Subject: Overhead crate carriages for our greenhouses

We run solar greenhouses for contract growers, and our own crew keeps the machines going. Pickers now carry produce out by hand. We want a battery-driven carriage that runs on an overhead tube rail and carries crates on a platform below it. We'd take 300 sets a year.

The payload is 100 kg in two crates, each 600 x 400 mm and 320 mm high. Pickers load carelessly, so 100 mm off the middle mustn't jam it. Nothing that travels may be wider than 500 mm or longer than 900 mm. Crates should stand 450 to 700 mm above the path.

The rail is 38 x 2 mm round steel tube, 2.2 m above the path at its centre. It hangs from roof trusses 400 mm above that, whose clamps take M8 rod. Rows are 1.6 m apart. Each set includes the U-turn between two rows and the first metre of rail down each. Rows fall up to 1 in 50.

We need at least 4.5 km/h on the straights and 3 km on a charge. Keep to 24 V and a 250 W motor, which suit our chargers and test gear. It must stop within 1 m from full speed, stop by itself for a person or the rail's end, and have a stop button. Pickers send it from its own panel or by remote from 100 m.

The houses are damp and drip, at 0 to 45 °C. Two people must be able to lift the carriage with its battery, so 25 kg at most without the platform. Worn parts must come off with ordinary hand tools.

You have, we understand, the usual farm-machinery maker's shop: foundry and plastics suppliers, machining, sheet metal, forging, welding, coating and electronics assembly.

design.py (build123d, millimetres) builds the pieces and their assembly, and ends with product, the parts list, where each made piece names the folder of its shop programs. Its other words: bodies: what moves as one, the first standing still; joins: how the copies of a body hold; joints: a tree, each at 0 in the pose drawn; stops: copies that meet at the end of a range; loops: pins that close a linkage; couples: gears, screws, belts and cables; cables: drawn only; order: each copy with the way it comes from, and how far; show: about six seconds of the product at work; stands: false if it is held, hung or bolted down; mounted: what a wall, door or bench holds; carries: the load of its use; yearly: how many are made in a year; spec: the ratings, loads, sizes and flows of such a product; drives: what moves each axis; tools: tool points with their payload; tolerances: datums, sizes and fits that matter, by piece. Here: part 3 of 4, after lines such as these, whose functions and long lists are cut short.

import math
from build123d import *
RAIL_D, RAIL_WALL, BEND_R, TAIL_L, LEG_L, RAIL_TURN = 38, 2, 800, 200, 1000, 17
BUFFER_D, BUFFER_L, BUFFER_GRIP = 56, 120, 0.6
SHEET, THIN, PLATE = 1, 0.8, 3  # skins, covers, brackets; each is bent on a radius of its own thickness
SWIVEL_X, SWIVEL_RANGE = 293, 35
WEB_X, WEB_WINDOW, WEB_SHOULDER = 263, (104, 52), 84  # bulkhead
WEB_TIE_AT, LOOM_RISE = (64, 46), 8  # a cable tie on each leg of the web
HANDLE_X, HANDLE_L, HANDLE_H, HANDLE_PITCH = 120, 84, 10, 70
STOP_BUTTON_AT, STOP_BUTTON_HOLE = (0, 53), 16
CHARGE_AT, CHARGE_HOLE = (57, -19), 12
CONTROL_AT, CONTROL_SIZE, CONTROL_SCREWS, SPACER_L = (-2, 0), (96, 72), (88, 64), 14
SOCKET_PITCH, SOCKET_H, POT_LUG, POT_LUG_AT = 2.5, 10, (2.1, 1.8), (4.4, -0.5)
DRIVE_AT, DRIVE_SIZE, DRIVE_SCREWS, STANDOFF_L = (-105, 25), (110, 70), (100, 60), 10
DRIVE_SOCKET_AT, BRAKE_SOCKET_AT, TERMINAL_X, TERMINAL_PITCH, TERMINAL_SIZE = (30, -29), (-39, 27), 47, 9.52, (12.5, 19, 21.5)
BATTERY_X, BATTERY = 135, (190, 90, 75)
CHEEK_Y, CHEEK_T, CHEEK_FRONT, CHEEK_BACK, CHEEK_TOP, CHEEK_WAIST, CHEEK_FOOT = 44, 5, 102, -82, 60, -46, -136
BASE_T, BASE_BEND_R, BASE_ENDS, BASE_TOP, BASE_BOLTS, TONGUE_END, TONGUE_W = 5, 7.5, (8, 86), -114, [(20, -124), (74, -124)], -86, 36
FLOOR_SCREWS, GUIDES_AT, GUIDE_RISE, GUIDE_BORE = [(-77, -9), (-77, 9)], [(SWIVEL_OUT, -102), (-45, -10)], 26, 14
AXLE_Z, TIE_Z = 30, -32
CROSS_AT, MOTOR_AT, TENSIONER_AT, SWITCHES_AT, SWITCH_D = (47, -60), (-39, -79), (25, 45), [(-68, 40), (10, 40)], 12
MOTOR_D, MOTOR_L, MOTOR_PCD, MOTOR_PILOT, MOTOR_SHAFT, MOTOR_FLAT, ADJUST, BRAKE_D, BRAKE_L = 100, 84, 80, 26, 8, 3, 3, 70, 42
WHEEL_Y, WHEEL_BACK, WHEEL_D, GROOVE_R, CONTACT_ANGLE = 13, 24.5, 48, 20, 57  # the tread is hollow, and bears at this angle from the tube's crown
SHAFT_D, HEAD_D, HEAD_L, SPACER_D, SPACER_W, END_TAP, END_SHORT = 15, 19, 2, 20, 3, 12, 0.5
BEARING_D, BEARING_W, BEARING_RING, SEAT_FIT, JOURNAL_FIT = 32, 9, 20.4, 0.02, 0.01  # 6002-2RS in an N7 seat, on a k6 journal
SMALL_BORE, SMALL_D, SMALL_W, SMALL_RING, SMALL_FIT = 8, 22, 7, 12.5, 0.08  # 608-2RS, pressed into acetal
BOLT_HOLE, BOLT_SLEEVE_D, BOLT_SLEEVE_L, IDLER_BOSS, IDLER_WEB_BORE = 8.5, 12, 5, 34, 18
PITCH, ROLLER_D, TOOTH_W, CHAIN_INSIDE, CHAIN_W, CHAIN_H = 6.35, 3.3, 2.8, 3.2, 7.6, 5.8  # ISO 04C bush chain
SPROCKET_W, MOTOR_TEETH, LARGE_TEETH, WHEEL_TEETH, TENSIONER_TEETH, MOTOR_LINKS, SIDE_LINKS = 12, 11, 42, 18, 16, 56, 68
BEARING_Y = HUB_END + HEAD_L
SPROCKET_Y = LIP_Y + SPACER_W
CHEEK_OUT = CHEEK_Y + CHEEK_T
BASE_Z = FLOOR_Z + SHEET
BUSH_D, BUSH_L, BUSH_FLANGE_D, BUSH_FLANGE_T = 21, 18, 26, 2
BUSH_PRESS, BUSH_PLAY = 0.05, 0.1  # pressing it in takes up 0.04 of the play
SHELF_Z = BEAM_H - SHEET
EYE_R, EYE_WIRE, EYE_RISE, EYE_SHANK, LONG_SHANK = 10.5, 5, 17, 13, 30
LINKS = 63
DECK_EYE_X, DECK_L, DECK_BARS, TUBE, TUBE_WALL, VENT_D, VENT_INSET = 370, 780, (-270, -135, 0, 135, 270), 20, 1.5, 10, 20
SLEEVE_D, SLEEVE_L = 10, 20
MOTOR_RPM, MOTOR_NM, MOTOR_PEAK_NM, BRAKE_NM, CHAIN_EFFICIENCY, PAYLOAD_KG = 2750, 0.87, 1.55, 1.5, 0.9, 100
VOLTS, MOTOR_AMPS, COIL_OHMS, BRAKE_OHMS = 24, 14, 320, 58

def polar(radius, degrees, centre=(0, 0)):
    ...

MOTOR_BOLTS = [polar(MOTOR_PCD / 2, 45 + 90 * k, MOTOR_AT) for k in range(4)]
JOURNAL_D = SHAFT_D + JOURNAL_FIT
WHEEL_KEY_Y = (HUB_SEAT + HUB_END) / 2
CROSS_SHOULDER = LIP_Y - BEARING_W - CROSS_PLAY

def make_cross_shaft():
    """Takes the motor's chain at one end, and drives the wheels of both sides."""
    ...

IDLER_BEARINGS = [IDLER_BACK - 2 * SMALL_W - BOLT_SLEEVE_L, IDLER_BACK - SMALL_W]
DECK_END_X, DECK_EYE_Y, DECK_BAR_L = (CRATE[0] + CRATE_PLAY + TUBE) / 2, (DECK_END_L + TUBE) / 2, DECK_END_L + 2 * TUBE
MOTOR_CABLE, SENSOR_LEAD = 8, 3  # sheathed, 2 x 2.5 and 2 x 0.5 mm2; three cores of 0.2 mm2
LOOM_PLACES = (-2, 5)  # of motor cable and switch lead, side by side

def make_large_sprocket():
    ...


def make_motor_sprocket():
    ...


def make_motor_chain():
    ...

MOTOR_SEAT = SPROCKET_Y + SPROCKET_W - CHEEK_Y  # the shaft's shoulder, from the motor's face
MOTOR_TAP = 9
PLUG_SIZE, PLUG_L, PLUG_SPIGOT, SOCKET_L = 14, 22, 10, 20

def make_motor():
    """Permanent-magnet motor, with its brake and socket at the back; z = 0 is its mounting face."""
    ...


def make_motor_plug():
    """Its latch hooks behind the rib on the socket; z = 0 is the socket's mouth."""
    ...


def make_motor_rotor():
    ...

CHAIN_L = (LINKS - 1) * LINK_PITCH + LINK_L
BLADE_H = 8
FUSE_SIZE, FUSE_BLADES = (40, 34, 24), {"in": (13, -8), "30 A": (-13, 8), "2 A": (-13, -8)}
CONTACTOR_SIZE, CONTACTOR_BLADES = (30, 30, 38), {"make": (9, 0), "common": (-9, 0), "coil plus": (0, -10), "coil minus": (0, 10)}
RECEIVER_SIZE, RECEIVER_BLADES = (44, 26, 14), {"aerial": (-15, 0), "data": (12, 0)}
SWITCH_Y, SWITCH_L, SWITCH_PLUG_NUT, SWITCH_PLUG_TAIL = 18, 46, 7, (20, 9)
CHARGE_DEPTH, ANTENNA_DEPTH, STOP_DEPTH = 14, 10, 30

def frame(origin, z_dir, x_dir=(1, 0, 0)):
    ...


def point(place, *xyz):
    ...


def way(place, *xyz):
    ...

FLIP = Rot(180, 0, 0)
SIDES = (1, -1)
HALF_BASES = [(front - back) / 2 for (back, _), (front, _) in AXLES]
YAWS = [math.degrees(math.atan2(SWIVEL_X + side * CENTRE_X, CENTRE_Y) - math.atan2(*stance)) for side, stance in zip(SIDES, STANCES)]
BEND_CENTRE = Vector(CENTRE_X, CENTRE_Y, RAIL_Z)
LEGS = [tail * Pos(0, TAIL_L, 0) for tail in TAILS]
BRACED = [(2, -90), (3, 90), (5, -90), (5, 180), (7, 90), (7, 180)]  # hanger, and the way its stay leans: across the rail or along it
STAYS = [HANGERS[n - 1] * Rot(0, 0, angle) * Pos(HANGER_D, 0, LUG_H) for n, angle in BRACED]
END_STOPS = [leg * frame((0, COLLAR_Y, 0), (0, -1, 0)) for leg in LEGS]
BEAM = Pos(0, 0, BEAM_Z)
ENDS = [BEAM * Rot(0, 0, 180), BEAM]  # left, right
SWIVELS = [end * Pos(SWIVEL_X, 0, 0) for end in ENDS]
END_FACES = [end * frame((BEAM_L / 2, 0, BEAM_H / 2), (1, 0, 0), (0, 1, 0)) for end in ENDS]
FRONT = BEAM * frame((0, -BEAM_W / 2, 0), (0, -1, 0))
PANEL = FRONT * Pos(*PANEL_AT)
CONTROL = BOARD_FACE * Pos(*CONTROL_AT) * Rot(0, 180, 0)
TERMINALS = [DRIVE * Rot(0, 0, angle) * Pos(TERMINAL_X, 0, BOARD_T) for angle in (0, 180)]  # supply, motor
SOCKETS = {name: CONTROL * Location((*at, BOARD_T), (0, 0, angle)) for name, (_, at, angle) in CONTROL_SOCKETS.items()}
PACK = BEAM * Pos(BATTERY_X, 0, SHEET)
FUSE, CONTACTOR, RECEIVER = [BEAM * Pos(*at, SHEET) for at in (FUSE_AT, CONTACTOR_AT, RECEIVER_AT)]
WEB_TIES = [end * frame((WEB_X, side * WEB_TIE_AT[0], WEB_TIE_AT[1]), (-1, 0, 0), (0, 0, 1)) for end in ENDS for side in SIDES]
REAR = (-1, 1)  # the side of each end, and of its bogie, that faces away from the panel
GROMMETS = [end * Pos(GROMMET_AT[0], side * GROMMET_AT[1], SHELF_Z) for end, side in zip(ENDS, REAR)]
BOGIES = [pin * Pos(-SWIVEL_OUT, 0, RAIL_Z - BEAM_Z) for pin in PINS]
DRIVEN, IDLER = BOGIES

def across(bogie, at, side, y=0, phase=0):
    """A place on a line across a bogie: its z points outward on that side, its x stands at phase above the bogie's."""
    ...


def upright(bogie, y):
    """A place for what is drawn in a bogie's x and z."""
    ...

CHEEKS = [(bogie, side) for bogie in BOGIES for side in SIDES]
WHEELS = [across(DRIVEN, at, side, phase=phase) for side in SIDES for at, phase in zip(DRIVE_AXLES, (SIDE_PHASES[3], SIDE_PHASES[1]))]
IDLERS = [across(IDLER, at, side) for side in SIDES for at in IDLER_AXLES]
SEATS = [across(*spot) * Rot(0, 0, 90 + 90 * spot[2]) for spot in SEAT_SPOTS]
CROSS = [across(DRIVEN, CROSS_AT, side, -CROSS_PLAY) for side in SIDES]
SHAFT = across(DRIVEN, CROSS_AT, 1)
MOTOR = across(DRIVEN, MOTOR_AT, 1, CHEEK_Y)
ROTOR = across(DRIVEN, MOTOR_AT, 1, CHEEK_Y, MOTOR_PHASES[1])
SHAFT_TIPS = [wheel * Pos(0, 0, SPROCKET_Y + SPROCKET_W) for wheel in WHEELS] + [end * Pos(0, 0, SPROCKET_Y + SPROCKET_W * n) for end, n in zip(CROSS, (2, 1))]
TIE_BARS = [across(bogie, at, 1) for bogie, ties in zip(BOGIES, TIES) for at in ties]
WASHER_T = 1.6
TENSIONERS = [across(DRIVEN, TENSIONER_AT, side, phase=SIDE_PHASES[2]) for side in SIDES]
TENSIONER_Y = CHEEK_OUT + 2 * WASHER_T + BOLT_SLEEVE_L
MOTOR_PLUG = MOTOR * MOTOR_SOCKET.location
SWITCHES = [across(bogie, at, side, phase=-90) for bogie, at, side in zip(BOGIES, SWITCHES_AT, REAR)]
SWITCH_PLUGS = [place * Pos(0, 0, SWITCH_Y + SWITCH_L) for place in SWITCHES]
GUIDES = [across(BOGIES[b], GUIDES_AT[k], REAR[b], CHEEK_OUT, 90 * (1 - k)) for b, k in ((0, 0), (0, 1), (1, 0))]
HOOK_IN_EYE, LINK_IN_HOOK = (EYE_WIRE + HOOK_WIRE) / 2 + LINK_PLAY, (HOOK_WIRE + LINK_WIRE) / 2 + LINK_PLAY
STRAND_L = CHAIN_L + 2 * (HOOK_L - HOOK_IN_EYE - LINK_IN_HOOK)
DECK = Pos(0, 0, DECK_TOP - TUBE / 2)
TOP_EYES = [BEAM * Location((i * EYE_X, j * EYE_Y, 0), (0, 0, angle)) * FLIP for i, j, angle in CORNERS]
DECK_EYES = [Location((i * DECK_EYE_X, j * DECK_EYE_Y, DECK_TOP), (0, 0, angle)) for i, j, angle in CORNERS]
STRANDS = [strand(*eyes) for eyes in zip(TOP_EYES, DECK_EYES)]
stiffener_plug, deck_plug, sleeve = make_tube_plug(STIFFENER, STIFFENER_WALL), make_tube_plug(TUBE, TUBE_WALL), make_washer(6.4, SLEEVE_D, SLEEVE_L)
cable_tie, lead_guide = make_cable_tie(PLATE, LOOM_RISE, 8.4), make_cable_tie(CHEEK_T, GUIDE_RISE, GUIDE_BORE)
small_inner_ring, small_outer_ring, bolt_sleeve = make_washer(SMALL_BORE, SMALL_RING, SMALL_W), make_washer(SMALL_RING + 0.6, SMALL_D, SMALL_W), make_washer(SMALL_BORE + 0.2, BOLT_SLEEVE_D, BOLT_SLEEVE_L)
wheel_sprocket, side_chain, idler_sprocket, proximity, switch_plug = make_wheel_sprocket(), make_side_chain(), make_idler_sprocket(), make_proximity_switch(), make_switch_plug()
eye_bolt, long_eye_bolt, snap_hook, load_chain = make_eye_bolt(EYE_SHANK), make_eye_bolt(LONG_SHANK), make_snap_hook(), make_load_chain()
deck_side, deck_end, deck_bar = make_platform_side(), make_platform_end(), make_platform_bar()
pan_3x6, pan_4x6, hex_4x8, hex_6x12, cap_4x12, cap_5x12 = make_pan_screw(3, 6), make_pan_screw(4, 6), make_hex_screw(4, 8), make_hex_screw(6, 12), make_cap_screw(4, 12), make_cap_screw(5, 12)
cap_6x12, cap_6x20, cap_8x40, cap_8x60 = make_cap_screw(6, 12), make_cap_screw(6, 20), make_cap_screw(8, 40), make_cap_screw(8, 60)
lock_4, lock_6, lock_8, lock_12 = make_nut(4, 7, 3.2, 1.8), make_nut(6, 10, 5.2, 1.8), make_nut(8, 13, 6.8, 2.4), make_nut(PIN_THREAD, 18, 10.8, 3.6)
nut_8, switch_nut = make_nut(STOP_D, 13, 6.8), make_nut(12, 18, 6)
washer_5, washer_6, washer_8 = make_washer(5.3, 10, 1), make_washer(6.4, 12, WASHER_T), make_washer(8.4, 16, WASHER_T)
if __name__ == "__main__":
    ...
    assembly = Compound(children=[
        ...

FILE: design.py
        *[place * Pos(0, 0, 2) * cap_6x12 for place in SHAFT_TIPS],  # Axle screw, thread lock
        SHAFT * make_cross_shaft(),  # Cross shaft-1
        CROSS[0] * Pos(0, 0, SPROCKET_Y + SPROCKET_W) * make_large_sprocket(),  # Large sprocket-1
        MOTOR * make_motor(),  # Motor-1
        MOTOR_PLUG * make_motor_plug(),  # Motor plug-1
        ROTOR * make_motor_rotor(),  # Motor rotor-1
        ROTOR * Pos(0, 0, MOTOR_SEAT) * make_motor_sprocket(),  # Motor sprocket-1
        ROTOR * Pos(0, 0, MOTOR_SEAT + SPROCKET_W) * washer_6,  # Washer M6-1
        ROTOR * Pos(0, 0, MOTOR_SEAT + SPROCKET_W + WASHER_T) * lock_6,  # Lock nut M6-9
        *[across(DRIVEN, at, 1, CHEEK_OUT) * washer_5 for at in MOTOR_BOLTS],  # Washer M5
        *[across(DRIVEN, at, 1, CHEEK_OUT + 1) * cap_5x12 for at in MOTOR_BOLTS],  # Motor screw, thread lock
        upright(DRIVEN, SPROCKET_Y + 2 * SPROCKET_W - TOOTH_W / 2) * make_motor_chain(),  # Motor chain-1
        *[upright(DRIVEN, side * (SPROCKET_Y + SPROCKET_W - TOOTH_W / 2)) * side_chain for side in SIDES],  # Side chain
        *[place * Pos(0, 0, TENSIONER_Y) * idler_sprocket for place in TENSIONERS],  # Idler sprocket
        *[place * Pos(0, 0, TENSIONER_Y) * small_inner_ring for place in TENSIONERS],  # Idler sprocket inner ring
        *[place * Pos(0, 0, TENSIONER_Y - BOLT_SLEEVE_L) * bolt_sleeve for place in TENSIONERS],  # Bolt sleeve
        *[place * Pos(0, 0, y) * washer_8 for place in TENSIONERS for y in (CHEEK_OUT, CHEEK_OUT + WASHER_T, CHEEK_Y - WASHER_T)],  # Washer M8
        *[place * Pos(0, 0, TENSIONER_Y + SMALL_W) * cap_8x40 for place in TENSIONERS],  # Axle bolt
        *[place * Pos(0, 0, CHEEK_Y - WASHER_T) * FLIP * lock_8 for place in TENSIONERS],  # Lock nut M8
        *[place * Pos(0, 0, SWITCH_Y) * proximity for place in SWITCHES],  # Proximity switch
        *[place * Pos(0, 0, y) * switch_nut for place in SWITCHES for y in (CHEEK_OUT, CHEEK_Y - 6)],  # Switch nut
        *[place * switch_plug for place in SWITCH_PLUGS],  # Switch plug
        *[place * lead_guide for place in GUIDES],  # Lead guide

        *[place * eye_bolt for place in TOP_EYES],  # Eye bolt
        *[place * long_eye_bolt for place in DECK_EYES],  # Long eye bolt
        *[place * Pos(0, 0, -TUBE_WALL - SLEEVE_L) * sleeve for place in DECK_EYES],  # Sleeve
        *[place * Pos(0, 0, -SHEET - PLATE) * FLIP * lock_6 for place in TOP_EYES],  # Lock nut M6
        *[place * Pos(0, 0, -TUBE_WALL - SLEEVE_L) * FLIP * lock_6 for place in DECK_EYES],  # Lock nut M6
        *[place * Pos(0, 0, -HOOK_IN_EYE) * snap_hook for place in STRANDS],  # Snap hook
        *[place * Pos(0, 0, STRAND_L + HOOK_IN_EYE) * FLIP * snap_hook for place in STRANDS],  # Snap hook
        *[place * Location((0, 0, (STRAND_L - CHAIN_L) / 2), (0, 0, 90)) * load_chain for place in STRANDS],  # Load chain
        *[DECK * Pos(0, side * DECK_EYE_Y, 0) * deck_side for side in (-1, 1)],  # Platform side
        *[DECK * Location((side * DECK_END_X, 0, 0), (0, 0, 90)) * deck_end for side in (-1, 1)],  # Platform end
        *[DECK * Location((x, 0, -TUBE), (0, 0, 90)) * deck_bar for x in DECK_BARS],  # Platform bar
        *[DECK * frame((i * DECK_L / 2, j * DECK_EYE_Y, 0), (i, 0, 0), (0, 1, 0)) * deck_plug for j in (-1, 1) for i in (-1, 1)],  # Platform plug
    ])

# ---------------------------------------------------------------- product

def copies(name, *numbers):
    return [f"{name}-{n}" for n in numbers]


def run(name, first, last):
    return copies(name, *range(first, last + 1))


def made(name, material, finish, **more):
    return {name: {"folder": name.lower().replace(" ", "_"), "material": material, "finish": finish, **more}}


def bought(what, finish, material, grams, **more):
    return {"bought": what, "finish": finish, "material": material, "grams": grams, **more}


def thread(male, d, pitch, start, end, at=(0, 0)):
    return {"male": male, "d": d, "pitch": pitch, "from": [*at, start], "to": [*at, end]}

RED, ZINC, BLACK, STEEL = "#d0101c paint", "zinc steel", "black plastic", "steel"
MOTOR_NAME = f"brushed DC motor 24 V 250 W {MOTOR_RPM} rpm {MOTOR_NM} N m, with suppression capacitors, a keyed 4-pole socket and a spring-applied 10 W brake {BRAKE_NM} N m"
TENSIONER_NAME = f"idler sprocket 04C, {TENSIONER_TEETH} teeth, on a sealed ball bearing 608"
SLING_NAME = f"hanging chain DIN 5685 A 4 x 19, {LINKS} links, with a snap hook DIN 5299 at each end, working load 100 kg"
THRUST_NAME = "thrust ball bearing 51103, packed with waterproof grease"
KNOB_NAME, ROCKER_NAME = "knob 15 x 13 for a 6 mm knurled shaft", "snap-in rocker switch 24 V 6 A"
STOP_NAME, CHARGE_NAME = "latching stop button 16 mm, normally closed, 24 V 3 A", "charging socket GX12, 2 pins, 5 A"

PIECES = {
    **made("Rail bend", "mild steel S235", ZINC), **made("Rail straight", "mild steel S235", ZINC), **made("Rail splice", "mild steel S235", ZINC),
    **made("Hanger lug", "mild steel S235", ZINC), **made("Hanger", "mild steel S235", ZINC), **made("Stay", "structural steel S355", ZINC),
    **made("Stop collar", "mild steel S235", ZINC), **made("Stop plate", "mild steel S235", ZINC),
    **made("Beam trough", "steel DC01", RED), **made("Left end hood", "steel DC01", RED), **made("Right end hood", "steel DC01", RED),
    **made("Bulkhead", "structural steel S355", RED), **made("Shelf rib", "structural steel S355", RED), **made("Swivel boss", "mild steel S235", RED), **made("Swivel bush", "phosphor bronze", "bronze"),
    **made("Stiffener", "mild steel S235", RED), **made("Lid", "steel DC01", RED), **made("Control panel", "stainless steel 304", "stainless steel"),
    **made("Battery strap", "galvanised steel DX51D", ZINC), **made("Battery pad", "foam", "black foam"), **made("Lid gasket", "foam", "black foam"),
    **made("Control board", "FR4", "green"), **made("Drive board", "FR4", "green"),
    **made("Housing floor", "steel DC01", RED), **made("Drive end wall", "steel DC01", RED), **made("Idler end wall", "steel DC01", RED),
    **made("Bogie cover", "steel DC01", RED), **made("Warning label", "PET", "#f0dc32 plastic"),
    **made("Bogie base", "structural steel S355", "black paint", threads=[{"male": False, "d": 3, "pitch": 0.5, "from": [*at, BASE_Z], "to": [*at, BASE_Z + BASE_T]} for at in FLOOR_SCREWS]),
    **made("Swivel pin", "structural steel S355", "black paint"),
    **made("Drive cheek", "structural steel S355", RED), **made("Rear drive cheek", "structural steel S355", RED), **made("Idler cheek", "structural steel S355", RED),
    **made("Tie bar", "aluminium 6061-T6", "aluminium"), **made("Keeper roller", "acetal (POM)", BLACK),
    **made("Bearing housing", "aluminium 6061-T6", "aluminium"), **made("Drive axle", "steel C45", ZINC),
    **made("Cross shaft", "steel C45", ZINC), **made("Spacer ring", "mild steel S235", ZINC), **made("Wheel hub", "aluminium 6061-T6", "aluminium"),
    **made("Tyre", "TPU", "#cdb996 plastic"), **made("Idler wheel", "acetal (POM)", "#e4dcc4 plastic"),
    **made("Platform side", "mild steel S235", ZINC), **made("Platform end", "mild steel S235", ZINC), **made("Platform bar", "mild steel S235", ZINC),

    "Handle screw, thread lock": {"bought": "ISO7045 M4x6"}, "Cover screw, thread lock": {"bought": "ISO7045 M4x6"},
    "Floor screw, thread lock": {"bought": "ISO7045 M3x6"}, "Panel screw, thread lock": {"bought": "ISO7045 M3x6"}, "Radar screw, nylon patch": {"bought": "ISO7045 M3x6"},
    "Housing screw, thread lock": {"bought": "ISO4762 M4x12"}, "Splice screw, thread lock": {"bought": "ISO4762 M6x12"}, "Motor screw, thread lock": {"bought": "ISO4762 M5x12"},
    "Axle screw, thread lock": {"bought": "ISO4762 M6x12"}, "Tie screw, thread lock": {"bought": "ISO4762 M6x16"}, "Frame screw": {"bought": "ISO4762 M6x20"},
    "Stop pin, thread lock": {"bought": "ISO4762 M8x35"}, "Axle bolt": {"bought": "ISO4762 M8x40"}, "Stop bolt": {"bought": "ISO4762 M8x60"},
    "Lid screw, nylon patch": {"bought": "ISO4017 M4x8"}, "Wheel screw, thread lock": {"bought": "ISO4017 M6x12"},  # a spanner reaches both where a driver can't, once all is built
    "Nut M6": {"bought": "ISO4032 M6"}, "Nut M8": {"bought": "ISO4032 M8"}, "Switch nut": {"bought": "ISO4035 M12x1"},
    "Lock nut M4": {"bought": "ISO10511 M4"}, "Lock nut M6": {"bought": "ISO7040 M6"}, "Lock nut M8": {"bought": "ISO7040 M8"}, "Lock nut M12": {"bought": "ISO7040 M12"},
    "Washer M5": {"bought": "ISO7089 M5"}, "Washer M6": {"bought": "ISO7089 M6"}, "Washer M8": {"bought": "ISO7089 M8"},
    "Clinch nut M3": {"bought": "CLINCH M3"}, "Clinch nut M4": {"bought": "CLINCH M4"}, "Stud M4": {"bought": "STUD M4x10"}, "Standoff": {"bought": "STANDOFF M3x10"},
    "Bearing outer ring": {"bought": "BEARING 6002"}, "Bearing inner ring": {"bought": "BEARING 6002"},
    "Idler bearing outer ring": {"bought": "BEARING 608"}, "Idler bearing inner ring": {"bought": "BEARING 608"},
    "End washer": bought("large washer DIN 440 M6", ZINC, STEEL, 5), "Wheel washer": bought("large washer ISO 7093 M6", ZINC, STEEL, 2.8),
    "Swivel washer": bought("thick washer DIN 7349 M12, 13 x 30 x 6", ZINC, STEEL, 27),
    "Bolt sleeve": bought("steel spacer sleeve 12 x 8.2 x 5", ZINC, STEEL, 2.4),
    "Circlip": bought("internal circlip DIN 472 32 x 1.2", "blackened steel", "spring steel", 2.4, flexible=True),
    "Key": bought("parallel key DIN 6885 A 5 x 5 x 10", STEEL, STEEL, 1.8),
    "Thrust seat ring": bought(THRUST_NAME, STEEL, STEEL, 9), "Thrust shaft ring": bought(THRUST_NAME, STEEL, STEEL, 16),
    "Board spacer": bought("hexagon spacer M3 x 14, tapped through", "brass", "brass", 1.7, threads=[thread(False, 3, 0.5, 0, SPACER_L)]),
    "Grommet": bought("slit sealing grommet for a 20 mm hole and a 3 mm lead", "black rubber", "rubber EPDM", 2),
    "Twin grommet": bought("slit sealing grommet for a 20 mm hole and leads of 8 and 3 mm", "black rubber", "rubber EPDM", 1.8),
    "Buffer": bought(f"hollow bump stop of cellular polyurethane {BUFFER_D} x {BUFFER_L} for a 38 mm tube, with a hard nose, 60 J", "#d9c27a foam", "foam", 80),
    "Access plug": bought("rubber blanking plug for a 40 mm hole", "black rubber", "rubber EPDM", 3),
    "Rail plug": bought("rubber plug for 38 x 2 tube", "black rubber", "rubber EPDM", 9),
    "Stiffener plug": bought("ribbed plug for 15 x 15 x 1 tube", BLACK, "LDPE", 1.4),
    "Platform plug": bought("ribbed plug for 20 x 20 x 1.5 tube", BLACK, "LDPE", 2.3),
    "Cable tie": bought("push-in cable tie with a ribbed stem for a 6.6 mm hole", BLACK, "PA6", 1),
    "Lead guide": bought("push-in stand-off cable guide, 14 mm loop, for a 6.6 mm hole in 5 mm plate", BLACK, "PA6", 1.5),
    "Sleeve": bought("steel spacer sleeve 10 x 6.4 x 20", ZINC, STEEL, 7.3),
    "Lid handle": bought("flat case handle, 70 mm centres, with M4 inserts", BLACK, "PA6", 11, threads=[thread(False, 4, 0.7, 0, 6.2, (side * HANDLE_PITCH / 2, 0)) for side in SIDES]),

    "Motor": bought(MOTOR_NAME, "black paint", STEEL, 1800, threads=[thread(False, 5, 0.8, 0, -MOTOR_TAP, polar(MOTOR_PCD / 2, 45 + 90 * k)) for k in range(4)]),
    "Motor rotor": bought(MOTOR_NAME, STEEL, STEEL, 700, threads=[thread(True, 6, 1, MOTOR_SEAT + SPROCKET_W - END_SHORT, MOTOR_SEAT + SPROCKET_W - END_SHORT + 10)]),
    "Motor plug": bought("sealed 4-pole plug, keyed and latched, 30 A", BLACK, "PA6", 12),
    "Idler sprocket": bought(TENSIONER_NAME, "blackened steel", STEEL, 22), "Idler sprocket inner ring": bought(TENSIONER_NAME, STEEL, STEEL, 4),
    "Motor sprocket": bought(f"sprocket 04C, {MOTOR_TEETH} teeth, 8 mm D bore", "blackened steel", STEEL, 17),
    "Large sprocket": bought(f"sprocket 04C, {LARGE_TEETH} teeth, 15 mm bore with keyway", "blackened steel", STEEL, 150),
    "Wheel sprocket": bought(f"sprocket 04C, {WHEEL_TEETH} teeth, 15 mm bore with keyway", "blackened steel", STEEL, 40),
    "Motor chain": bought(f"bush chain 04C, {MOTOR_LINKS} links, with connecting link", STEEL, STEEL, 53),
    "Side chain": bought(f"bush chain 04C, {SIDE_LINKS} links, with connecting link", STEEL, STEEL, 65),

    "Eye bolt": bought(f"eye bolt M6 x {EYE_SHANK}, working load 75 kg", ZINC, STEEL, 19, threads=[thread(True, 6, 1, 0, -EYE_SHANK)]),
    "Long eye bolt": bought(f"eye bolt M6 x {LONG_SHANK}, working load 75 kg", ZINC, STEEL, 22, threads=[thread(True, 6, 1, 0, -LONG_SHANK)]),
    "Snap hook": bought(SLING_NAME, ZINC, STEEL, 21), "Load chain": bought(SLING_NAME, ZINC, STEEL, 368),

    "Battery": bought("sealed lithium battery pack 24 V 12 Ah, IP65, with 30 A protection board, thermistor and a charging port fused at 5 A", "#1c4fa0 plastic", "ABS", 2200),
    "Fuse block": bought("blade fuse block with fuses 30 A and 2 A, 32 V", BLACK, "PA6", 35),
    "Contactor": bought(f"sealed power relay 24 V 40 A, coil {COIL_OHMS} ohm", BLACK, "PA6", 36),
    "Radio receiver": bought("433 MHz remote receiver 5 V 0.03 W, range 200 m, with aerial socket", "grey plastic", "ABS", 18),
    "Radar sensor": bought("24 GHz radar obstacle sensor 24 V 0.5 W, NPN output, IP67", BLACK, "ABS", 30),
    "Proximity switch": bought("photoelectric proximity switch M12 with M12 socket, 35 mm with background suppression, NPN, 24 V 0.2 W", "nickel", "brass", 22, threads=[thread(True, SWITCH_D, 1, 6, SWITCH_L)]),
    "Switch plug": bought("angled sensor plug M12, A-coded, IP67, 4 A", BLACK, "TPU", 8, threads=[thread(False, SWITCH_D, 1, 0, -SWITCH_PLUG_NUT)]),
    "Terminal block": bought("screw terminal block, 2 ways, 9.52 mm pitch, 32 A", "#2f8f4e plastic", "PA6", 8),
    "Two-way socket": bought("JST XH socket and plug, 2 ways, 3 A", "white plastic", "PA6", 0.5),
    "Three-way socket": bought("JST XH socket and plug, 3 ways, 3 A", "white plastic", "PA6", 0.7),
    "Four-way socket": bought("JST XH socket and plug, 4 ways, 3 A", "white plastic", "PA6", 0.9),
    "Six-way socket": bought("JST XH socket and plug, 6 ways, 3 A", "white plastic", "PA6", 1.2),
    "Potentiometer": bought("potentiometer 10k, 9 mm, upright", "grey plastic", "PA6", 4),
    "Knob": bought(KNOB_NAME, BLACK, "ABS", 1.3), "Knob cap": bought(KNOB_NAME, "aluminium", "aluminium", 0.3),
    "Push button": bought("tactile switch 12 x 12 with round cap, 12 V 50 mA", "#f0561e plastic", "ABS", 1.6),
    "Lamp": bought("LED 5 mm on a spacer, 2 V 10 mA", "#1d3a22 plastic", "PC", 0.5),
    "Voltmeter": bought("snap-in panel voltmeter, two wires, 5 to 30 V 0.2 W", BLACK, "ABS", 10),
    "Rocker switch": bought(ROCKER_NAME, BLACK, "PA6", 8), "Rocker": bought(ROCKER_NAME, "#d81c28 plastic", "PC", 1),
    "Charging socket": bought(CHARGE_NAME, "nickel", "zinc", 8, threads=[thread(True, CHARGE_HOLE, 1, 0, -8)]),
    "Charging socket insert": bought(CHARGE_NAME, BLACK, "bakelite", 0.5),
    "Charging socket nut": bought("panel nut M12 x 1", "nickel", "brass", 2, threads=[thread(False, CHARGE_HOLE, 1, 0, 3)]),
    "Antenna": bought("433 MHz whip antenna with knuckle and M6 foot", "chrome", "brass", 12, threads=[thread(True, 6, 1, 0, -ANTENNA_DEPTH)]),
    "Stop button": bought(STOP_NAME, "#7a1016 plastic", "PA6", 10, threads=[thread(True, STOP_BUTTON_HOLE, 1, 0, -14)]),
    "Stop button cap": bought(STOP_NAME, "#e8404e plastic", "PC", 1),
    "Stop button nut": bought("panel nut M16 x 1", "nickel", "brass", 2.5, threads=[thread(False, STOP_BUTTON_HOLE, 1, 0, 3)]),
}

# ---- what moves as one

WHEEL_NAMES = [f"{kind} wheel {n}" for kind in ("drive", "idler") for n in range(1, 5)]
KINDS = ("Drive", "Idler")
CHEEK_COPIES = ["Drive cheek-1", "Rear drive cheek-1", *run("Idler cheek", 1, 2)]


def wheel_copies(n):
    return [*[f"{name}-{n}" for name in ("Drive axle", "Wheel hub", "Tyre", "Wheel washer", "Wheel screw, thread lock", "Spacer ring", "Wheel sprocket", "End washer", "Axle screw, thread lock")],
            *copies("Key", n, n + 4), *copies("Bearing inner ring", 2 * n - 1, 2 * n)]


def bogie_copies(b):
    def share(name, count, first=1):
        return run(name, first + b * count, first + (b + 1) * count - 1)
    return [*[f"{name}-{b + 1}" for name in ("Bogie base", "Swivel pin", "Thrust shaft ring", "Swivel washer", "Lock nut M12", "Stop pin, thread lock", "Nut M8", "Housing floor", "Proximity switch", "Switch plug")],
            *run(f"{KINDS[b]} end wall", 1, 2), *CHEEK_COPIES[2 * b:2 * b + 2], *share("Bogie cover", 2), *share("Cover screw, thread lock", 6), *share("Clinch nut M4", 6, 11),
            *share("Floor screw, thread lock", 2), *share("Frame screw", 4), *share("Tie screw, thread lock", 4), *share("End washer", 4, 7), *share("Lock nut M6", 4), *share("Tie bar", 2), *share("Switch nut", 2)]


def strand_copies(n):
    return [f"Snap hook-{n}", f"Load chain-{n}", f"Snap hook-{n + 4}"]


CHAIN_NAMES = [f"{corner} chain" for corner in ("front left", "rear left", "front right", "rear right")]
RAIL_COUNTS = {"Rail bend": 1, "Rail straight": 2, "Rail splice": 2, "Splice screw, thread lock": 8, "Rail plug": 2, "Hanger lug": 7, "Hanger": 7, "Stay": 6, "Stop collar": 2, "Stop plate": 2, "Buffer": 2, "Stop bolt": 2, "Lock nut M8": 2}
BEAM_COUNTS = {
    "Beam trough": 1, "Left end hood": 1, "Right end hood": 1, "Bulkhead": 2, "Shelf rib": 4, "Swivel boss": 2, "Swivel bush": 2, "Thrust seat ring": 2, "Access plug": 2, "Stiffener": 2, "Stiffener plug": 4,
    "Grommet": 1, "Twin grommet": 1, "Cable tie": 4, "Lid": 1, "Lid gasket": 1, "Lid handle": 1, "Handle screw, thread lock": 2, "Lid screw, nylon patch": 10, "Clinch nut M4": 10, "Clinch nut M3": 8,
    "Stud M4": 8, "Lock nut M4": 8, "Standoff": 4, "Battery": 1, "Battery pad": 1, "Battery strap": 1,
    "Fuse block": 1, "Contactor": 1, "Radio receiver": 1, "Drive board": 1, "Terminal block": 2, "Radar sensor": 2, "Radar screw, nylon patch": 4, "Stop button": 1, "Stop button cap": 1, "Stop button nut": 1,
    "Control panel": 1, "Control board": 1, "Board spacer": 4, "Panel screw, thread lock": 16, "Two-way socket": 4, "Three-way socket": 4, "Four-way socket": 1, "Six-way socket": 2, "Potentiometer": 2, "Knob": 2, "Knob cap": 2,
    "Push button": 3, "Lamp": 1, "Voltmeter": 1, "Rocker switch": 1, "Rocker": 1, "Charging socket": 1, "Charging socket insert": 1, "Charging socket nut": 1, "Antenna": 1, "Nut M6": 1, "Eye bolt": 4}
DRIVE_COUNTS = {"Bearing housing": 6, "Housing screw, thread lock": 18, "Bearing outer ring": 10, "Circlip": 4, "Motor": 1, "Motor plug": 1, "Washer M5": 4, "Motor screw, thread lock": 4,
                "Motor chain": 1, "Side chain": 2, "Idler sprocket inner ring": 2, "Washer M8": 6, "Lead guide": 2}
DECK_COUNTS = {"Platform side": 2, "Platform end": 2, "Platform bar": 5, "Platform plug": 4, "Long eye bolt": 4, "Sleeve": 4}


def counted(counts):
    return [copy for name, count in counts.items() for copy in run(name, 1, count)]


BODIES = {
    "rail": counted(RAIL_COUNTS),
    "drive bogie": [*bogie_copies(0), *counted(DRIVE_COUNTS), *run("Bolt sleeve", 9, 10), *run("Axle bolt", 5, 6), *run("Lock nut M8", 7, 8)],
    "beam": [*counted(BEAM_COUNTS), *run("Lock nut M6", 10, 13)],
    "idler bogie": [*bogie_copies(1), *run("Idler bearing inner ring", 1, 8), *run("Bolt sleeve", 1, 8), *run("Axle bolt", 1, 4), *run("Lock nut M8", 3, 6), "Lead guide-3", "Warning label-1"],
    **{name: wheel_copies(n) for n, name in enumerate(WHEEL_NAMES[:4], 1)},
    **{name: [f"Idler wheel-{n}", *run("Idler bearing outer ring", 2 * n - 1, 2 * n)] for n, name in enumerate(WHEEL_NAMES[4:], 1)},
    **{f"keeper {n}": [f"Keeper roller-{n}"] for n in range(1, 5)},
    **{f"chain idler {n}": [f"Idler sprocket-{n}"] for n in (1, 2)},
    "cross shaft": ["Cross shaft-1", "Large sprocket-1", *run("Wheel sprocket", 5, 6), *run("Key", 9, 11), *run("Spacer ring", 5, 6), *run("Bearing inner ring", 9, 10), *run("End washer", 5, 6), *run("Axle screw, thread lock", 5, 6)],
    "rotor": ["Motor rotor-1", "Motor sprocket-1", "Washer M6-1", "Lock nut M6-9"],
    **{name: strand_copies(n) for n, name in enumerate(CHAIN_NAMES, 1)},
    "platform": [*counted(DECK_COUNTS), *run("Lock nut M6", 14, 17)],
}

CONTROL_PARTS = [*run("Potentiometer", 1, 2), *run("Push button", 1, 3), "Lamp-1"]
CONTROL_PLUGS = [*run("Two-way socket", 1, 3), *run("Three-way socket", 1, 4), "Four-way socket-1", "Six-way socket-1"]
DRIVE_PLUGS = [*run("Terminal block", 1, 2), "Six-way socket-2", "Two-way socket-4"]
HOODS = ["Left end hood-1", "Right end hood-1"]

JOINS = [
    *[[f"Hanger lug-{n}", "Rail bend-1" if n < 4 else f"Rail straight-{n // 2 - 1}", "weld"] for n in range(1, 8)],
    *[[f"Hanger-{n}", f"Hanger lug-{n}", "weld"] for n in range(1, 8)], *[[f"Stay-{k}", f"Hanger-{n}", "weld"] for k, (n, _) in enumerate(BRACED, 1)],
    *[join for n in (1, 2) for join in ([f"Stop plate-{n}", f"Stop collar-{n}", "weld"], [f"Buffer-{n}", f"Rail straight-{n}", "press"])],
    # The beam is TIG welded in a jig, the housings are spot welded.
    *[[a, b, "weld"] for n, hood in enumerate(HOODS, 1) for a, b in ((f"Swivel boss-{n}", f"Bulkhead-{n}"), (f"Bulkhead-{n}", "Beam trough-1"), (f"Bulkhead-{n}", hood), (hood, "Beam trough-1"), (f"Stiffener-{n}", "Beam trough-1"))],
    *[[f"Shelf rib-{k + 1}", other, "weld"] for k in range(4) for other in (f"Bulkhead-{k // 2 + 1}", f"Swivel boss-{k // 2 + 1}", HOODS[k // 2])],
    *[[f"Swivel pin-{n}", f"Bogie base-{n}", "weld"] for n in (1, 2)],
    *[[wall, f"Housing floor-{b + 1}", "weld"] for b in (0, 1) for wall in run(f"{KINDS[b]} end wall", 1, 2)],
    *[[tube, side, "weld"] for tube in run("Platform bar", 1, 5) + run("Platform end", 1, 2) for side in run("Platform side", 1, 2)],
    *[[copy, "Beam trough-1", "press"] for copy in run("Clinch nut M4", 1, 10) + run("Clinch nut M3", 1, 4) + run("Stud M4", 1, 8) + run("Standoff", 1, 4)],
    *[[f"Clinch nut M3-{5 + k}", HOODS[k // 2], "press"] for k in range(4)],
    *[[f"Clinch nut M4-{11 + k}", (*run(f"{KINDS[k // 6]} end wall", 1, 2), f"Housing floor-{k // 6 + 1}")[k % 3], "press"] for k in range(12)],
    *[[f"Swivel bush-{n}", f"Swivel boss-{n}", "press"] for n in (1, 2)],
    *[[f"Rail plug-{n}", f"Rail straight-{n}", "press"] for n in (1, 2)],
    *[[f"{plug}-{k + 1}", f"{tube}-{k // 2 + 1}", "press"] for plug, tube in (("Stiffener plug", "Stiffener"), ("Platform plug", "Platform side")) for k in range(4)],
    *[[f"Cable tie-{k + 1}", f"Bulkhead-{k // 2 + 1}", "snap"] for k in range(4)],
    *[[f"Lead guide-{k + 1}", CHEEK_COPIES[1 + k // 2], "snap"] for k in range(3)], ["Motor plug-1", "Motor-1", "snap"],
    ["Twin grommet-1", HOODS[0], "snap"], ["Grommet-1", HOODS[1], "snap"],
    *[[plug, "Beam trough-1", "snap"] for plug in run("Access plug", 1, 2)],
    *[[copy, "Control panel-1", "snap"] for copy in ("Voltmeter-1", "Rocker switch-1")],
    *[[copy, "Control board-1", "solder"] for copy in CONTROL_PARTS + CONTROL_PLUGS],
    *[[copy, "Drive board-1", "solder"] for copy in DRIVE_PLUGS],
    *[[f"Knob-{n}", f"Potentiometer-{n}", "press"] for n in (1, 2)],  # the knurl that grips is left off the shafts
    ["Charging socket insert-1", "Charging socket-1", "press"],
    ["Warning label-1", "Bogie cover-4", "glue"], ["Battery pad-1", "Battery strap-1", "glue"], ["Lid gasket-1", "Lid-1", "glue"],
    *[[f"Tyre-{n}", f"Wheel hub-{n}", "overmould"] for n in range(1, 5)],
    *[[f"Bearing outer ring-{k + 1}", f"Bearing housing-{k // 2 + 1 if k < 8 else k - 3}", "press"] for k in range(10)],
    *[[f"Bearing inner ring-{k + 1}", f"Drive axle-{k // 2 + 1}" if k < 8 else "Cross shaft-1", "press"] for k in range(10)],
    *[[f"Idler bearing outer ring-{k + 1}", f"Idler wheel-{k // 2 + 1}", "press"] for k in range(8)],
]

# ---- fits that the shop holds closer than usual

def fit(d, z, size):
    return {"at": [-d / 2, 0, z], "size": size, "ra": 0.8}


K6 = [-0.009, 0.002]  # on the journal as drawn
TOLERANCES = {
    "Drive axle": {"features": [fit(JOURNAL_D, BEARING_Y + BEARING_W, K6)]},
    "Cross shaft": {"features": [fit(JOURNAL_D, side * (CROSS_SHOULDER + BEARING_W / 2), K6) for side in SIDES]},
    "Bearing housing": {"features": [fit(BEARING_D - SEAT_FIT, BEARING_Y + BEARING_W, "JS7")]},
    "Wheel hub": {"features": [fit(SHAFT_D, WHEEL_KEY_Y, "H7")]},
    "Swivel bush": {"features": [fit(BUSH_D + BUSH_PRESS, -BUSH_L / 2, "js7")]},
}

# ---- axes

Z_AXIS = [0, 0, 1]
ROLLING_R = AXLE_Z - RAIL_D / 2 * math.cos(math.radians(CONTACT_ANGLE))
REDUCTION = LARGE_TEETH / MOTOR_TEETH
PULL_PER_NM = REDUCTION * CHAIN_EFFICIENCY / ROLLING_R * 1000  # newtons along the rail
SPEED = MOTOR_RPM / 60 / REDUCTION * 2 * math.pi * ROLLING_R  # mm a second
WHEEL_RATIO = round(BEND_R / ROLLING_R, 1)  # degrees of a wheel for one degree of the bend
REACHES = [yaw + math.degrees(math.asin(half / BEND_R)) for yaw, half in zip(YAWS, HALF_BASES)]  # of the outer wheels, round the bend
TRAVEL = [math.ceil(RAIL_TURN - 90 + REACHES[0]), math.floor(RAIL_TURN + 90 - REACHES[1])]  # from end to end of the bend
SWIVEL_RANGES = [[-yaw - SWIVEL_RANGE, SWIVEL_RANGE - yaw] for yaw in YAWS]


def axle_joint(name, on, place, bogie):
    return {"name": name, "type": "hinge", "on": on, "moves": name, "at": place.position, "axis": way(bogie, 0, 1, 0)}


JOINTS = [
    # The carriage runs the whole rail on its wheels. Its travel is given as a turn about the bend's centre, where no pin stands,
    # and ends with the bend; the swivels, which turn as it runs on to a straight, keep one angle there
    {"name": "travel", "type": "hinge", "on": "rail", "moves": "drive bogie", "at": BEND_CENTRE, "axis": Z_AXIS, "range": TRAVEL},
    {"name": "drive swivel", "type": "hinge", "on": "drive bogie", "moves": "beam", "at": point(SWIVELS[0], 0, 0, SHELF_Z - BUSH_L / 2), "axis": Z_AXIS, "range": SWIVEL_RANGES[0]},
    {"name": "idler swivel", "type": "hinge", "on": "beam", "moves": "idler bogie", "at": point(SWIVELS[1], 0, 0, SHELF_Z - BUSH_L / 2), "axis": Z_AXIS, "range": SWIVEL_RANGES[1]},
    *[axle_joint(name, "drive bogie", wheel * Pos(0, 0, BEARING_Y + BEARING_W), DRIVEN) for name, wheel in zip(WHEEL_NAMES, WHEELS)],
    *[axle_joint(name, "idler bogie", wheel * Pos(0, 0, IDLER_BEARINGS[1] - BOLT_SLEEVE_L / 2), IDLER) for name, wheel in zip(WHEEL_NAMES[4:], IDLERS)],
    *[axle_joint(f"keeper {k + 1}", ("drive bogie", "idler bogie")[k // 2], place, BOGIES[k // 2]) for k, place in enumerate(TIE_BARS)],
    *[axle_joint(f"chain idler {n}", "drive bogie", place * Pos(0, 0, TENSIONER_Y + SMALL_W / 2), DRIVEN) for n, place in enumerate(TENSIONERS, 1)],
    axle_joint("cross shaft", "drive bogie", SHAFT, DRIVEN),
    axle_joint("rotor", "drive bogie", ROTOR, DRIVEN),
    *[{"name": name, "type": "ball", "on": "beam", "moves": name, "at": place.position, "axis": Z_AXIS, "slack": True} for name, place in zip(CHAIN_NAMES, STRANDS)],
    {"name": "platform", "type": "ball", "on": CHAIN_NAMES[1], "moves": "platform", "at": point(STRANDS[1], 0, 0, STRAND_L), "axis": Z_AXIS, "slack": True},
]

# The motor drives the cross shaft, that the four wheels, and they the carriage; the couples are listed from the other end.
COUPLES = [
    {"follows": "drive wheel 1", "drive": "travel", "ratio": -WHEEL_RATIO, "between": ["Tyre-1", "Rail bend-1"], "friction": True},
    {"follows": "cross shaft", "drive": "drive wheel 1", "between": ["Wheel sprocket-5", "Wheel sprocket-1"], "belt": "Side chain-1"},
    *[{"follows": f"drive wheel {n}", "drive": "cross shaft", "between": [f"Wheel sprocket-{n}", f"Wheel sprocket-{5 + n // 3}"], "belt": f"Side chain-{1 + n // 3}"} for n in (2, 3, 4)],
    *[{"follows": f"chain idler {n}", "drive": "cross shaft", "between": [f"Idler sprocket-{n}", f"Wheel sprocket-{4 + n}"], "belt": f"Side chain-{n}", "crossed": True} for n in (1, 2)],
    {"follows": "rotor", "drive": "cross shaft", "between": ["Motor sprocket-1", "Large sprocket-1"], "belt": "Motor chain-1"},
]

# ---- order of assembly

def put(names, place=BEAM, toward=(0, 0, 1), travel=150):
    return {"put": [names] if isinstance(names, str) else names, "from": way(place, *toward), "travel": travel}


def put_by(names, place, *moves):
    return {"put": [names] if isinstance(names, str) else names, "path": [way(place, *move) for move in moves]}


def group(name, first, *steps):
    return {"group": name, "steps": [{"put": [first]}, *steps]}


BACK, KEY_WAY = (0, 0, -1), (1, 0, 0)


def seat_steps(n):
    """A housing takes its bearings from the wheel's side, and goes into the cheek from the same side."""
    seat, rings = SEATS[n - 1], (2 * n, 2 * n - 1) if n <= 4 else (n + 4,)
    inside = [put([f"Bearing outer ring-{k}", f"Bearing inner ring-{k}"], seat, BACK, 40) for k in rings] + ([put(f"Circlip-{n}", seat, BACK, 20)] if n <= 4 else [])
    return [group(f"housing {n}", f"Bearing housing-{n}", *inside), put(f"@housing {n}", seat, BACK, 40), put(run("Housing screw, thread lock", 3 * n - 2, 3 * n), seat, travel=30)]


def wheel_steps(n):
    wheel = WHEELS[n - 1]
    return [group(f"axle {n}", f"Drive axle-{n}", put(f"Key-{n}", wheel, KEY_WAY, 10)), put(f"@axle {n}", wheel, BACK, 70),
            put(f"Spacer ring-{n}", wheel, travel=30), put(f"Key-{n + 4}", wheel, KEY_WAY, 10), put(f"Wheel sprocket-{n}", wheel, travel=30),
            put(f"End washer-{n}", wheel, travel=20), put(f"Axle screw, thread lock-{n}", wheel, travel=30),
            group(f"wheel {n}", f"Wheel hub-{n}", put(f"Tyre-{n}", wheel, BACK, 30)), put(f"@wheel {n}", wheel, BACK, 30), put(f"Wheel washer-{n}", wheel, BACK, 20), put(f"Wheel screw, thread lock-{n}", wheel, BACK, 30)]


def idler_steps(n):
    """A sleeve goes in between the bearings, and another between wheel and cheek."""
    wheel = IDLERS[n - 1]
    first, second = ([f"Idler bearing outer ring-{k}", f"Idler bearing inner ring-{k}"] for k in (2 * n - 1, 2 * n))
    return [group(f"idler {n}", f"Idler wheel-{n}", put(first, wheel, BACK, 30), put(f"Bolt sleeve-{2 * n - 1}", wheel, travel=30), put(second, wheel, travel=30),
                  put(f"Axle bolt-{n}", wheel, BACK, 60), put(f"Bolt sleeve-{2 * n}", wheel, travel=30)),
            put(f"@idler {n}", wheel, BACK, 40), put(f"Lock nut M8-{n + 2}", wheel, travel=30)]


def tensioner_steps(n):
    out = TENSIONERS[n - 1]
    return [group(f"chain idler {n}", f"Axle bolt-{n + 4}", put([f"Idler sprocket-{n}", f"Idler sprocket inner ring-{n}"], out, BACK, 50), put(f"Bolt sleeve-{n + 8}", out, BACK, 50),
                  put(f"Washer M8-{3 * n - 1}", out, BACK, 50), put(f"Washer M8-{3 * n - 2}", out, BACK, 50)),
            put(f"@chain idler {n}", out, travel=40), put(f"Washer M8-{3 * n}", out, BACK, 30), put(f"Lock nut M8-{n + 6}", out, BACK, 30)]


def cheek_group(c):
    bogie, side = CHEEKS[c]
    out, steps = across(bogie, (0, 0), side), []
    if c in (1, 2):
        steps += [put(f"Proximity switch-{c}", out, travel=60), put(f"Switch nut-{2 * c - 1}", out, travel=20), put(f"Switch nut-{2 * c}", out, BACK, 50)]
    for n in (2 * (c % 2) + 1, 2 * (c % 2) + 2):
        steps += seat_steps(n) + wheel_steps(n) if c < 2 else idler_steps(n)
    if c < 2:
        steps += seat_steps(5 + c) + tensioner_steps(c + 1)
    return group(f"cheek {c + 1}", CHEEK_COPIES[c], *steps)


def drive_steps():
    """The motor goes in under the rear cheek's arch; then sprockets and chains on the outside of both cheeks."""
    steps = [put(["Motor-1", "Motor rotor-1"], MOTOR, BACK), put(run("Washer M5", 1, 4), MOTOR, travel=40), put(run("Motor screw, thread lock", 1, 4), MOTOR, travel=40)]
    for k, out in enumerate(CROSS):
        steps += [put(f"Spacer ring-{5 + k}", out, travel=40), put(copies("Key", 10, 11) if k == 0 else "Key-9", out, KEY_WAY, 10), put(f"Wheel sprocket-{5 + k}", out, travel=40),
                  *([put("Large sprocket-1", out, travel=30)] if k == 0 else []), put(f"End washer-{5 + k}", out, travel=20), put(f"Axle screw, thread lock-{5 + k}", out, travel=30)]
    return [*steps, put("Motor sprocket-1", ROTOR, travel=30), put("Washer M6-1", ROTOR, travel=20), put("Lock nut M6-9", ROTOR, travel=20),
            *[{"put": [chain], "in_place": "opened"} for chain in (*run("Side chain", 1, 2), "Motor chain-1")]]


def bogie_group(b):
    """The cheeks go on to the base from both sides, with the tie bars between them."""
    bogie, n = BOGIES[b], b + 1
    steps = [{"put": [f"Bogie base-{n}"]}, put(f"Swivel pin-{n}", bogie, travel=100), put(f"Stop pin, thread lock-{n}", bogie, travel=50)]
    for k, side in enumerate(SIDES):
        out, c = across(bogie, (0, 0), side), 2 * b + k
        steps += [cheek_group(c), put(f"@cheek {c + 1}", out, travel=100), put(run("Frame screw", 2 * c + 1, 2 * c + 2), out, travel=40), put_by(run("Lock nut M6", 2 * c + 1, 2 * c + 2), out, (0, 0, -14), (150, 0, 0))]
        if k == 0:
            steps += [put(run("Tie bar", 2 * n - 1, 2 * n), out, BACK), put(run("Keeper roller", 2 * n - 1, 2 * n), out, BACK), *([put("Cross shaft-1", out, BACK)] if b == 0 else [])]
    for k, side in enumerate(SIDES):
        out, c = across(bogie, (0, 0), side), 2 * b + k
        steps += [put(run("End washer", 2 * c + 7, 2 * c + 8), out, travel=40), put(run("Tie screw, thread lock", 2 * c + 1, 2 * c + 2), out, travel=40)]
    steps += [*(drive_steps() if b == 0 else []), put(run("Lead guide", 1, 2) if b == 0 else "Lead guide-3", GUIDES[2 * b], travel=20)]
    nuts = [put_by(run("Clinch nut M4", 11 + 6 * b + 3 * k, 13 + 6 * b + 3 * k), bogie, (0, -12 * side, 0), (0, 0, 230)) for k, side in enumerate(SIDES)]
    steps += [group(f"tub {n}", f"Housing floor-{n}", put(f"{KINDS[b]} end wall-1", bogie, (-1, 0, 0), 40), put(f"{KINDS[b]} end wall-2", bogie, (1, 0, 0), 40), *nuts),
              put(f"@tub {n}", bogie, BACK, 330), put(run("Floor screw, thread lock", 2 * n - 1, 2 * n), bogie, BACK, 20), put(f"Nut M8-{n}", bogie, BACK, 40)]
    return {"group": f"bogie {n}", "steps": steps}


def swivel_steps(b):
    """Bearing, washer and nut go straight up through the access hole; the leads are plugged in at the open side of the housing."""
    n = b + 1
    return [bogie_group(b), put(f"@bogie {n}", travel=160), put([f"Thrust seat ring-{n}", f"Thrust shaft ring-{n}"], toward=BACK, travel=100), put(f"Swivel washer-{n}", toward=BACK, travel=100),
            put(f"Lock nut M12-{n}", toward=BACK, travel=100), put(f"Access plug-{n}", toward=BACK, travel=20),
            put(f"Switch plug-{n}", SWITCH_PLUGS[b], travel=30), *([put_by("Motor plug-1", MOTOR_PLUG, (0, 0, 14), (-40, 0, 0))] if b == 0 else [])]


def cover_steps(c):
    bogie, side = CHEEKS[c]
    return [put(f"Bogie cover-{c + 1}", travel=230), put(run("Cover screw, thread lock", 3 * c + 1, 3 * c + 3), across(bogie, (0, 0), side), travel=20)]


def hanger_steps(first, last):
    stays = [put(f"Stay-{k}", STAYS[k - 1], (1, 0, 0), 30) for k, (n, _) in enumerate(BRACED, 1) if first <= n <= last]
    return [put(run("Hanger lug", first, last), travel=30), put(run("Hanger", first, last), travel=30), *stays]


def leg_steps(n):
    """The end stop comes off with one bolt, and the carriage can then be run off the rail."""
    leg, screws = LEGS[n - 1], run("Splice screw, thread lock", 4 * n - 3, 4 * n)
    return [group(f"leg {n}", f"Rail straight-{n}", *hanger_steps(2 * n + 2, 2 * n + 3), put(f"Rail splice-{n}", leg, (0, -1, 0), 120), put(screws[2:], travel=30)),
            put(f"@leg {n}", leg, (0, 1, 0), 120), put(screws[:2], travel=30), put(f"Buffer-{n}", leg, (0, 1, 0), 180),
            group(f"end stop {n}", f"Stop collar-{n}", put(f"Stop plate-{n}", END_STOPS[n - 1], travel=20)), put(f"@end stop {n}", leg, (0, 1, 0), 60),
            put(f"Stop bolt-{n}", travel=70), put(f"Lock nut M8-{n}", toward=BACK, travel=30), put(f"Rail plug-{n}", leg, (0, 1, 0), 20)]


PANEL_GROUP = group(
    "panel", "Control panel-1",
    put("Voltmeter-1", PANEL, travel=30), put(["Rocker switch-1", "Rocker-1"], PANEL, travel=30), put(["Charging socket-1", "Charging socket insert-1"], PANEL, travel=30), put("Antenna-1", PANEL, travel=30),
    put(["Charging socket nut-1", "Nut M6-1"], PANEL, BACK, 30), put(run("Board spacer", 1, 4), PANEL, BACK, 30), put(run("Panel screw, thread lock", 5, 8), PANEL, travel=30),
    group("control board", "Control board-1", put(CONTROL_PLUGS, CONTROL, travel=20), put(CONTROL_PARTS, CONTROL, BACK, 20)), put("@control board", PANEL, BACK, 50), put(run("Panel screw, thread lock", 9, 12), PANEL, BACK, 20),
    *[put([f"Knob-{n}", f"Knob cap-{n}"], PANEL, travel=30) for n in (1, 2)])

BEAM_WELDMENT = [
    {"put": ["Beam trough-1"]},
    put(run("Stud M4", 1, 8) + run("Standoff", 1, 4), toward=BACK, travel=30), put_by(run("Clinch nut M3", 1, 4), BEAM, (0, 30, 0), (0, 0, 120)),
    *[put_by(copies("Clinch nut M4", *range(n, 11, 2)), BEAM, (0, 0, -10), (0, 30 * side, 0), (0, 0, 40)) for n, side in enumerate(SIDES, 1)],
    *[step for k, end in enumerate(ENDS) for step in (
        group(f"bulkhead {k + 1}", f"Bulkhead-{k + 1}", put(f"Swivel boss-{k + 1}", toward=BACK, travel=40), put(run("Shelf rib", 2 * k + 1, 2 * k + 2), toward=BACK, travel=40)),
        group(f"hood {k + 1}", HOODS[k], put(run("Clinch nut M3", 5 + 2 * k, 6 + 2 * k), END_FACES[k], BACK, 120), put(f"@bulkhead {k + 1}", end, (-1, 0, 0), 120)),
        put(f"@hood {k + 1}", end, (1, 0, 0), 140), put(f"Stiffener-{k + 1}", toward=BACK, travel=30))]]

ORDER = [
    {"put": ["Rail bend-1"]}, *hanger_steps(1, 3),
    {"group": "carriage", "steps": [
        *BEAM_WELDMENT,
        put(run("Swivel bush", 1, 2), travel=30), put(["Twin grommet-1", "Grommet-1"], travel=20), put(copies("Stiffener plug", 2, 3), toward=(0, 1, 0), travel=20), put(copies("Stiffener plug", 1, 4), toward=(0, -1, 0), travel=20),
        put(run("Eye bolt", 1, 4), toward=BACK, travel=50), *[put_by(copies("Lock nut M6", n, n + 2), BEAM, (0, 0, 35), (0, 30 * side, 0), (0, 0, 90)) for n, side in enumerate(SIDES, 10)],
        *[put_by(f"Cable tie-{k + 1}", place, (0, 0, 20), (0, -30 * SIDES[k % 2], 0), (80, 0, 0)) for k, place in enumerate(WEB_TIES)],
        *[step for k, face in enumerate(END_FACES) for step in (put(f"Radar sensor-{k + 1}", face, travel=20), put(run("Radar screw, nylon patch", 2 * k + 1, 2 * k + 2), face, travel=20))],
        group("drive board", "Drive board-1", put(DRIVE_PLUGS, travel=20)), put("@drive board"), put(run("Panel screw, thread lock", 13, 16)),
        put(["Fuse block-1", "Contactor-1", "Radio receiver-1"]), put(run("Lock nut M4", 3, 8)),
        put(["Stop button-1", "Stop button cap-1"], FRONT, travel=50), put_by("Stop button nut-1", FRONT, (0, 0, -40), (0, 80, 0)),
        PANEL_GROUP, put("@panel", PANEL, travel=50), put(run("Panel screw, thread lock", 1, 4), PANEL, travel=20),
        put("Battery-1"), group("strap", "Battery strap-1", put("Battery pad-1", toward=BACK, travel=100)), put("@strap"), put(run("Lock nut M4", 1, 2)),
        group("lid", "Lid-1", put("Lid gasket-1", toward=BACK, travel=20), put("Lid handle-1", travel=20), put(run("Handle screw, thread lock", 1, 2), toward=BACK, travel=20)),
        put("@lid", travel=30), put(run("Lid screw, nylon patch", 1, 10), travel=20),
        *swivel_steps(0), *swivel_steps(1),
        *[step for c in range(4) for step in cover_steps(c)], put("Warning label-1", across(IDLER, (0, 0), -1), travel=20)]},
    {"put": ["@carriage"], "along": "Rail bend-1"},  # run on over an open tail, its bogies swivelling as they go
    *leg_steps(1), *leg_steps(2),
    group("platform", "Platform side-1", put(run("Platform end", 1, 2), travel=40), put("Platform side-2", toward=(0, 1, 0), travel=40), put(run("Platform bar", 1, 5), toward=BACK, travel=40),
          put(run("Long eye bolt", 1, 4), travel=50), put(run("Sleeve", 1, 4), toward=BACK, travel=40), put(run("Lock nut M6", 14, 17), toward=BACK, travel=20),
          *[put(copies("Platform plug", n, n + 2), toward=(side, 0, 0), travel=20) for n, side in ((1, -1), (2, 1))]),
    put("@platform", toward=BACK, travel=40), *[{"put": strand_copies(n), "in_place": "opened"} for n in range(1, 5)],
]

# ---- cables

def cable(d, colour, *corners):
    """Straight runs between corners (body, point), joined by bends of a little over three diameters."""
    spots = [spot for _, spot in corners]
    ways = [(b - a).normalized() for a, b in zip(spots, spots[1:])]
    through = [[corners[0][0], spots[0], ways[0]]]
    for k in range(1, len(ways)):
        cut = 3.2 * d * math.tan(math.radians(ways[k - 1].get_angle(ways[k])) / 2)
        through += [[corners[k][0], spots[k] - ways[k - 1] * cut, ways[k - 1]], [corners[k][0], spots[k] + ways[k] * cut, ways[k]]] if cut > 1 else [[corners[k][0], spots[k], (ways[k - 1] + ways[k]).normalized()]]
    return {"d": d, "finish": f"{colour} rubber", "through": [*through, [corners[-1][0], spots[-1], ways[-1]]]}


def in_beam(*spots, place=BEAM):
    return [("beam", point(place, *spot)) for spot in spots]


def in_bogie(b, *spots):
    return [(("drive bogie", "idler bogie")[b], point(BOGIES[b], *spot)) for spot in spots]


def off(place, x, y, z, clear):
    """The end of a lead on a terminal, and the corner straight out from it."""
    return in_beam((x, y, z), (x, y, z + clear), place=place)

def off_socket(name, clear, pin=0):
    return off(SOCKETS[name], pin * SOCKET_PITCH, 0, SOCKET_H, clear)


def off_fuse(name, clear):
    return off(FUSE, *FUSE_BLADES[name], FUSE_SIZE[2] + BLADE_H, clear)


def off_contactor(name, clear):
    return off(CONTACTOR, *CONTACTOR_BLADES[name], CONTACTOR_SIZE[2] + BLADE_H, clear)


def off_receiver(name, clear):
    return off(RECEIVER, *RECEIVER_BLADES[name], RECEIVER_SIZE[2] + BLADE_H, clear)


def off_terminal(k, side, clear=16, z=6):
    mouth = TERMINAL_SIZE[0] / 2
    return in_beam((mouth - 2, side * TERMINAL_PITCH / 2, z), (mouth + clear, side * TERMINAL_PITCH / 2, z), place=TERMINALS[k])


def off_pack(y, z, reach, clear):
    return in_beam((-BATTERY[0] / 2 - reach, y, z), (-BATTERY[0] / 2 - reach - clear, y, z), place=PACK)


def past_web(k, side):
    """Along a wall, up through the tie on a bulkhead, and through its window."""
    x, y = WEB_X - LOOM_RISE, side * WEB_TIE_AT[0]
    return in_beam((x - 40, y, 24), (x, y, 24), (x, y, 66), (x, side * 36, 66), place=ENDS[k])


def loom(b, shift):
    """Up through the grommet, the slot in a bogie's floor and the guide, in which the lead slides as the bogie swivels."""
    (x, z), y = GUIDES_AT[0], REAR[b] * (CHEEK_OUT + GUIDE_RISE)
    return [*in_beam((shift, 0, -35), (shift, 0, 14), place=GROMMETS[b]), *in_bogie(b, (x + shift, y, z - 11))]


def switch_lead(b, shift, start, *spots):
    tail, z = SWITCH_PLUG_TAIL
    plug = [(("drive bogie", "idler bogie")[b], point(SWITCH_PLUGS[b], x, 0, z)) for x in (SWITCHES_AT[b][1] - GUIDES_AT[1][1], tail)]
    return cable(SENSOR_LEAD, "black", *start, *past_web(b, REAR[b]), *in_beam((315, REAR[b] * 36, 66), place=ENDS[b]), *loom(b, shift),
                 *in_bogie(b, *[(x, REAR[b] * (CHEEK_OUT + GUIDE_RISE), height) for x, height in spots]), *plug)


def motor_cable():
    """From the end of its sheath, by the drive board, to its plug on the motor."""
    plug = [("drive bogie", point(MOTOR_PLUG, 0, 0, z)) for z in (GUIDES_AT[0][0] + LOOM_PLACES[0] - MOTOR_AT[0], PLUG_L)]
    return cable(MOTOR_CABLE, "black", *in_beam(SHEATH_END, (-220, *SHEATH_END[1:]), (-275, 32, 40)), *loom(0, LOOM_PLACES[0]), *plug)


def into_sheath(y, z):
    x, middle, height = SHEATH_END
    return in_beam((x + 10, middle + y, height + z), (x, middle + y, height + z))


def radar_lead(k, *start):
    side = (1, -1)[k]
    return cable(SENSOR_LEAD, "grey", *start, *past_web(k, side), *in_beam((315, side * 32, 58), place=ENDS[k]), *reversed(off(END_FACES[k], 0, 0, -6, -20)))


POWER_WIRE, THIN_WIRE = 3.4, 1.8  # 2.5 mm2; 0.5 mm2
SHEATH_END = (-198, DRIVE_AT[1], 18)
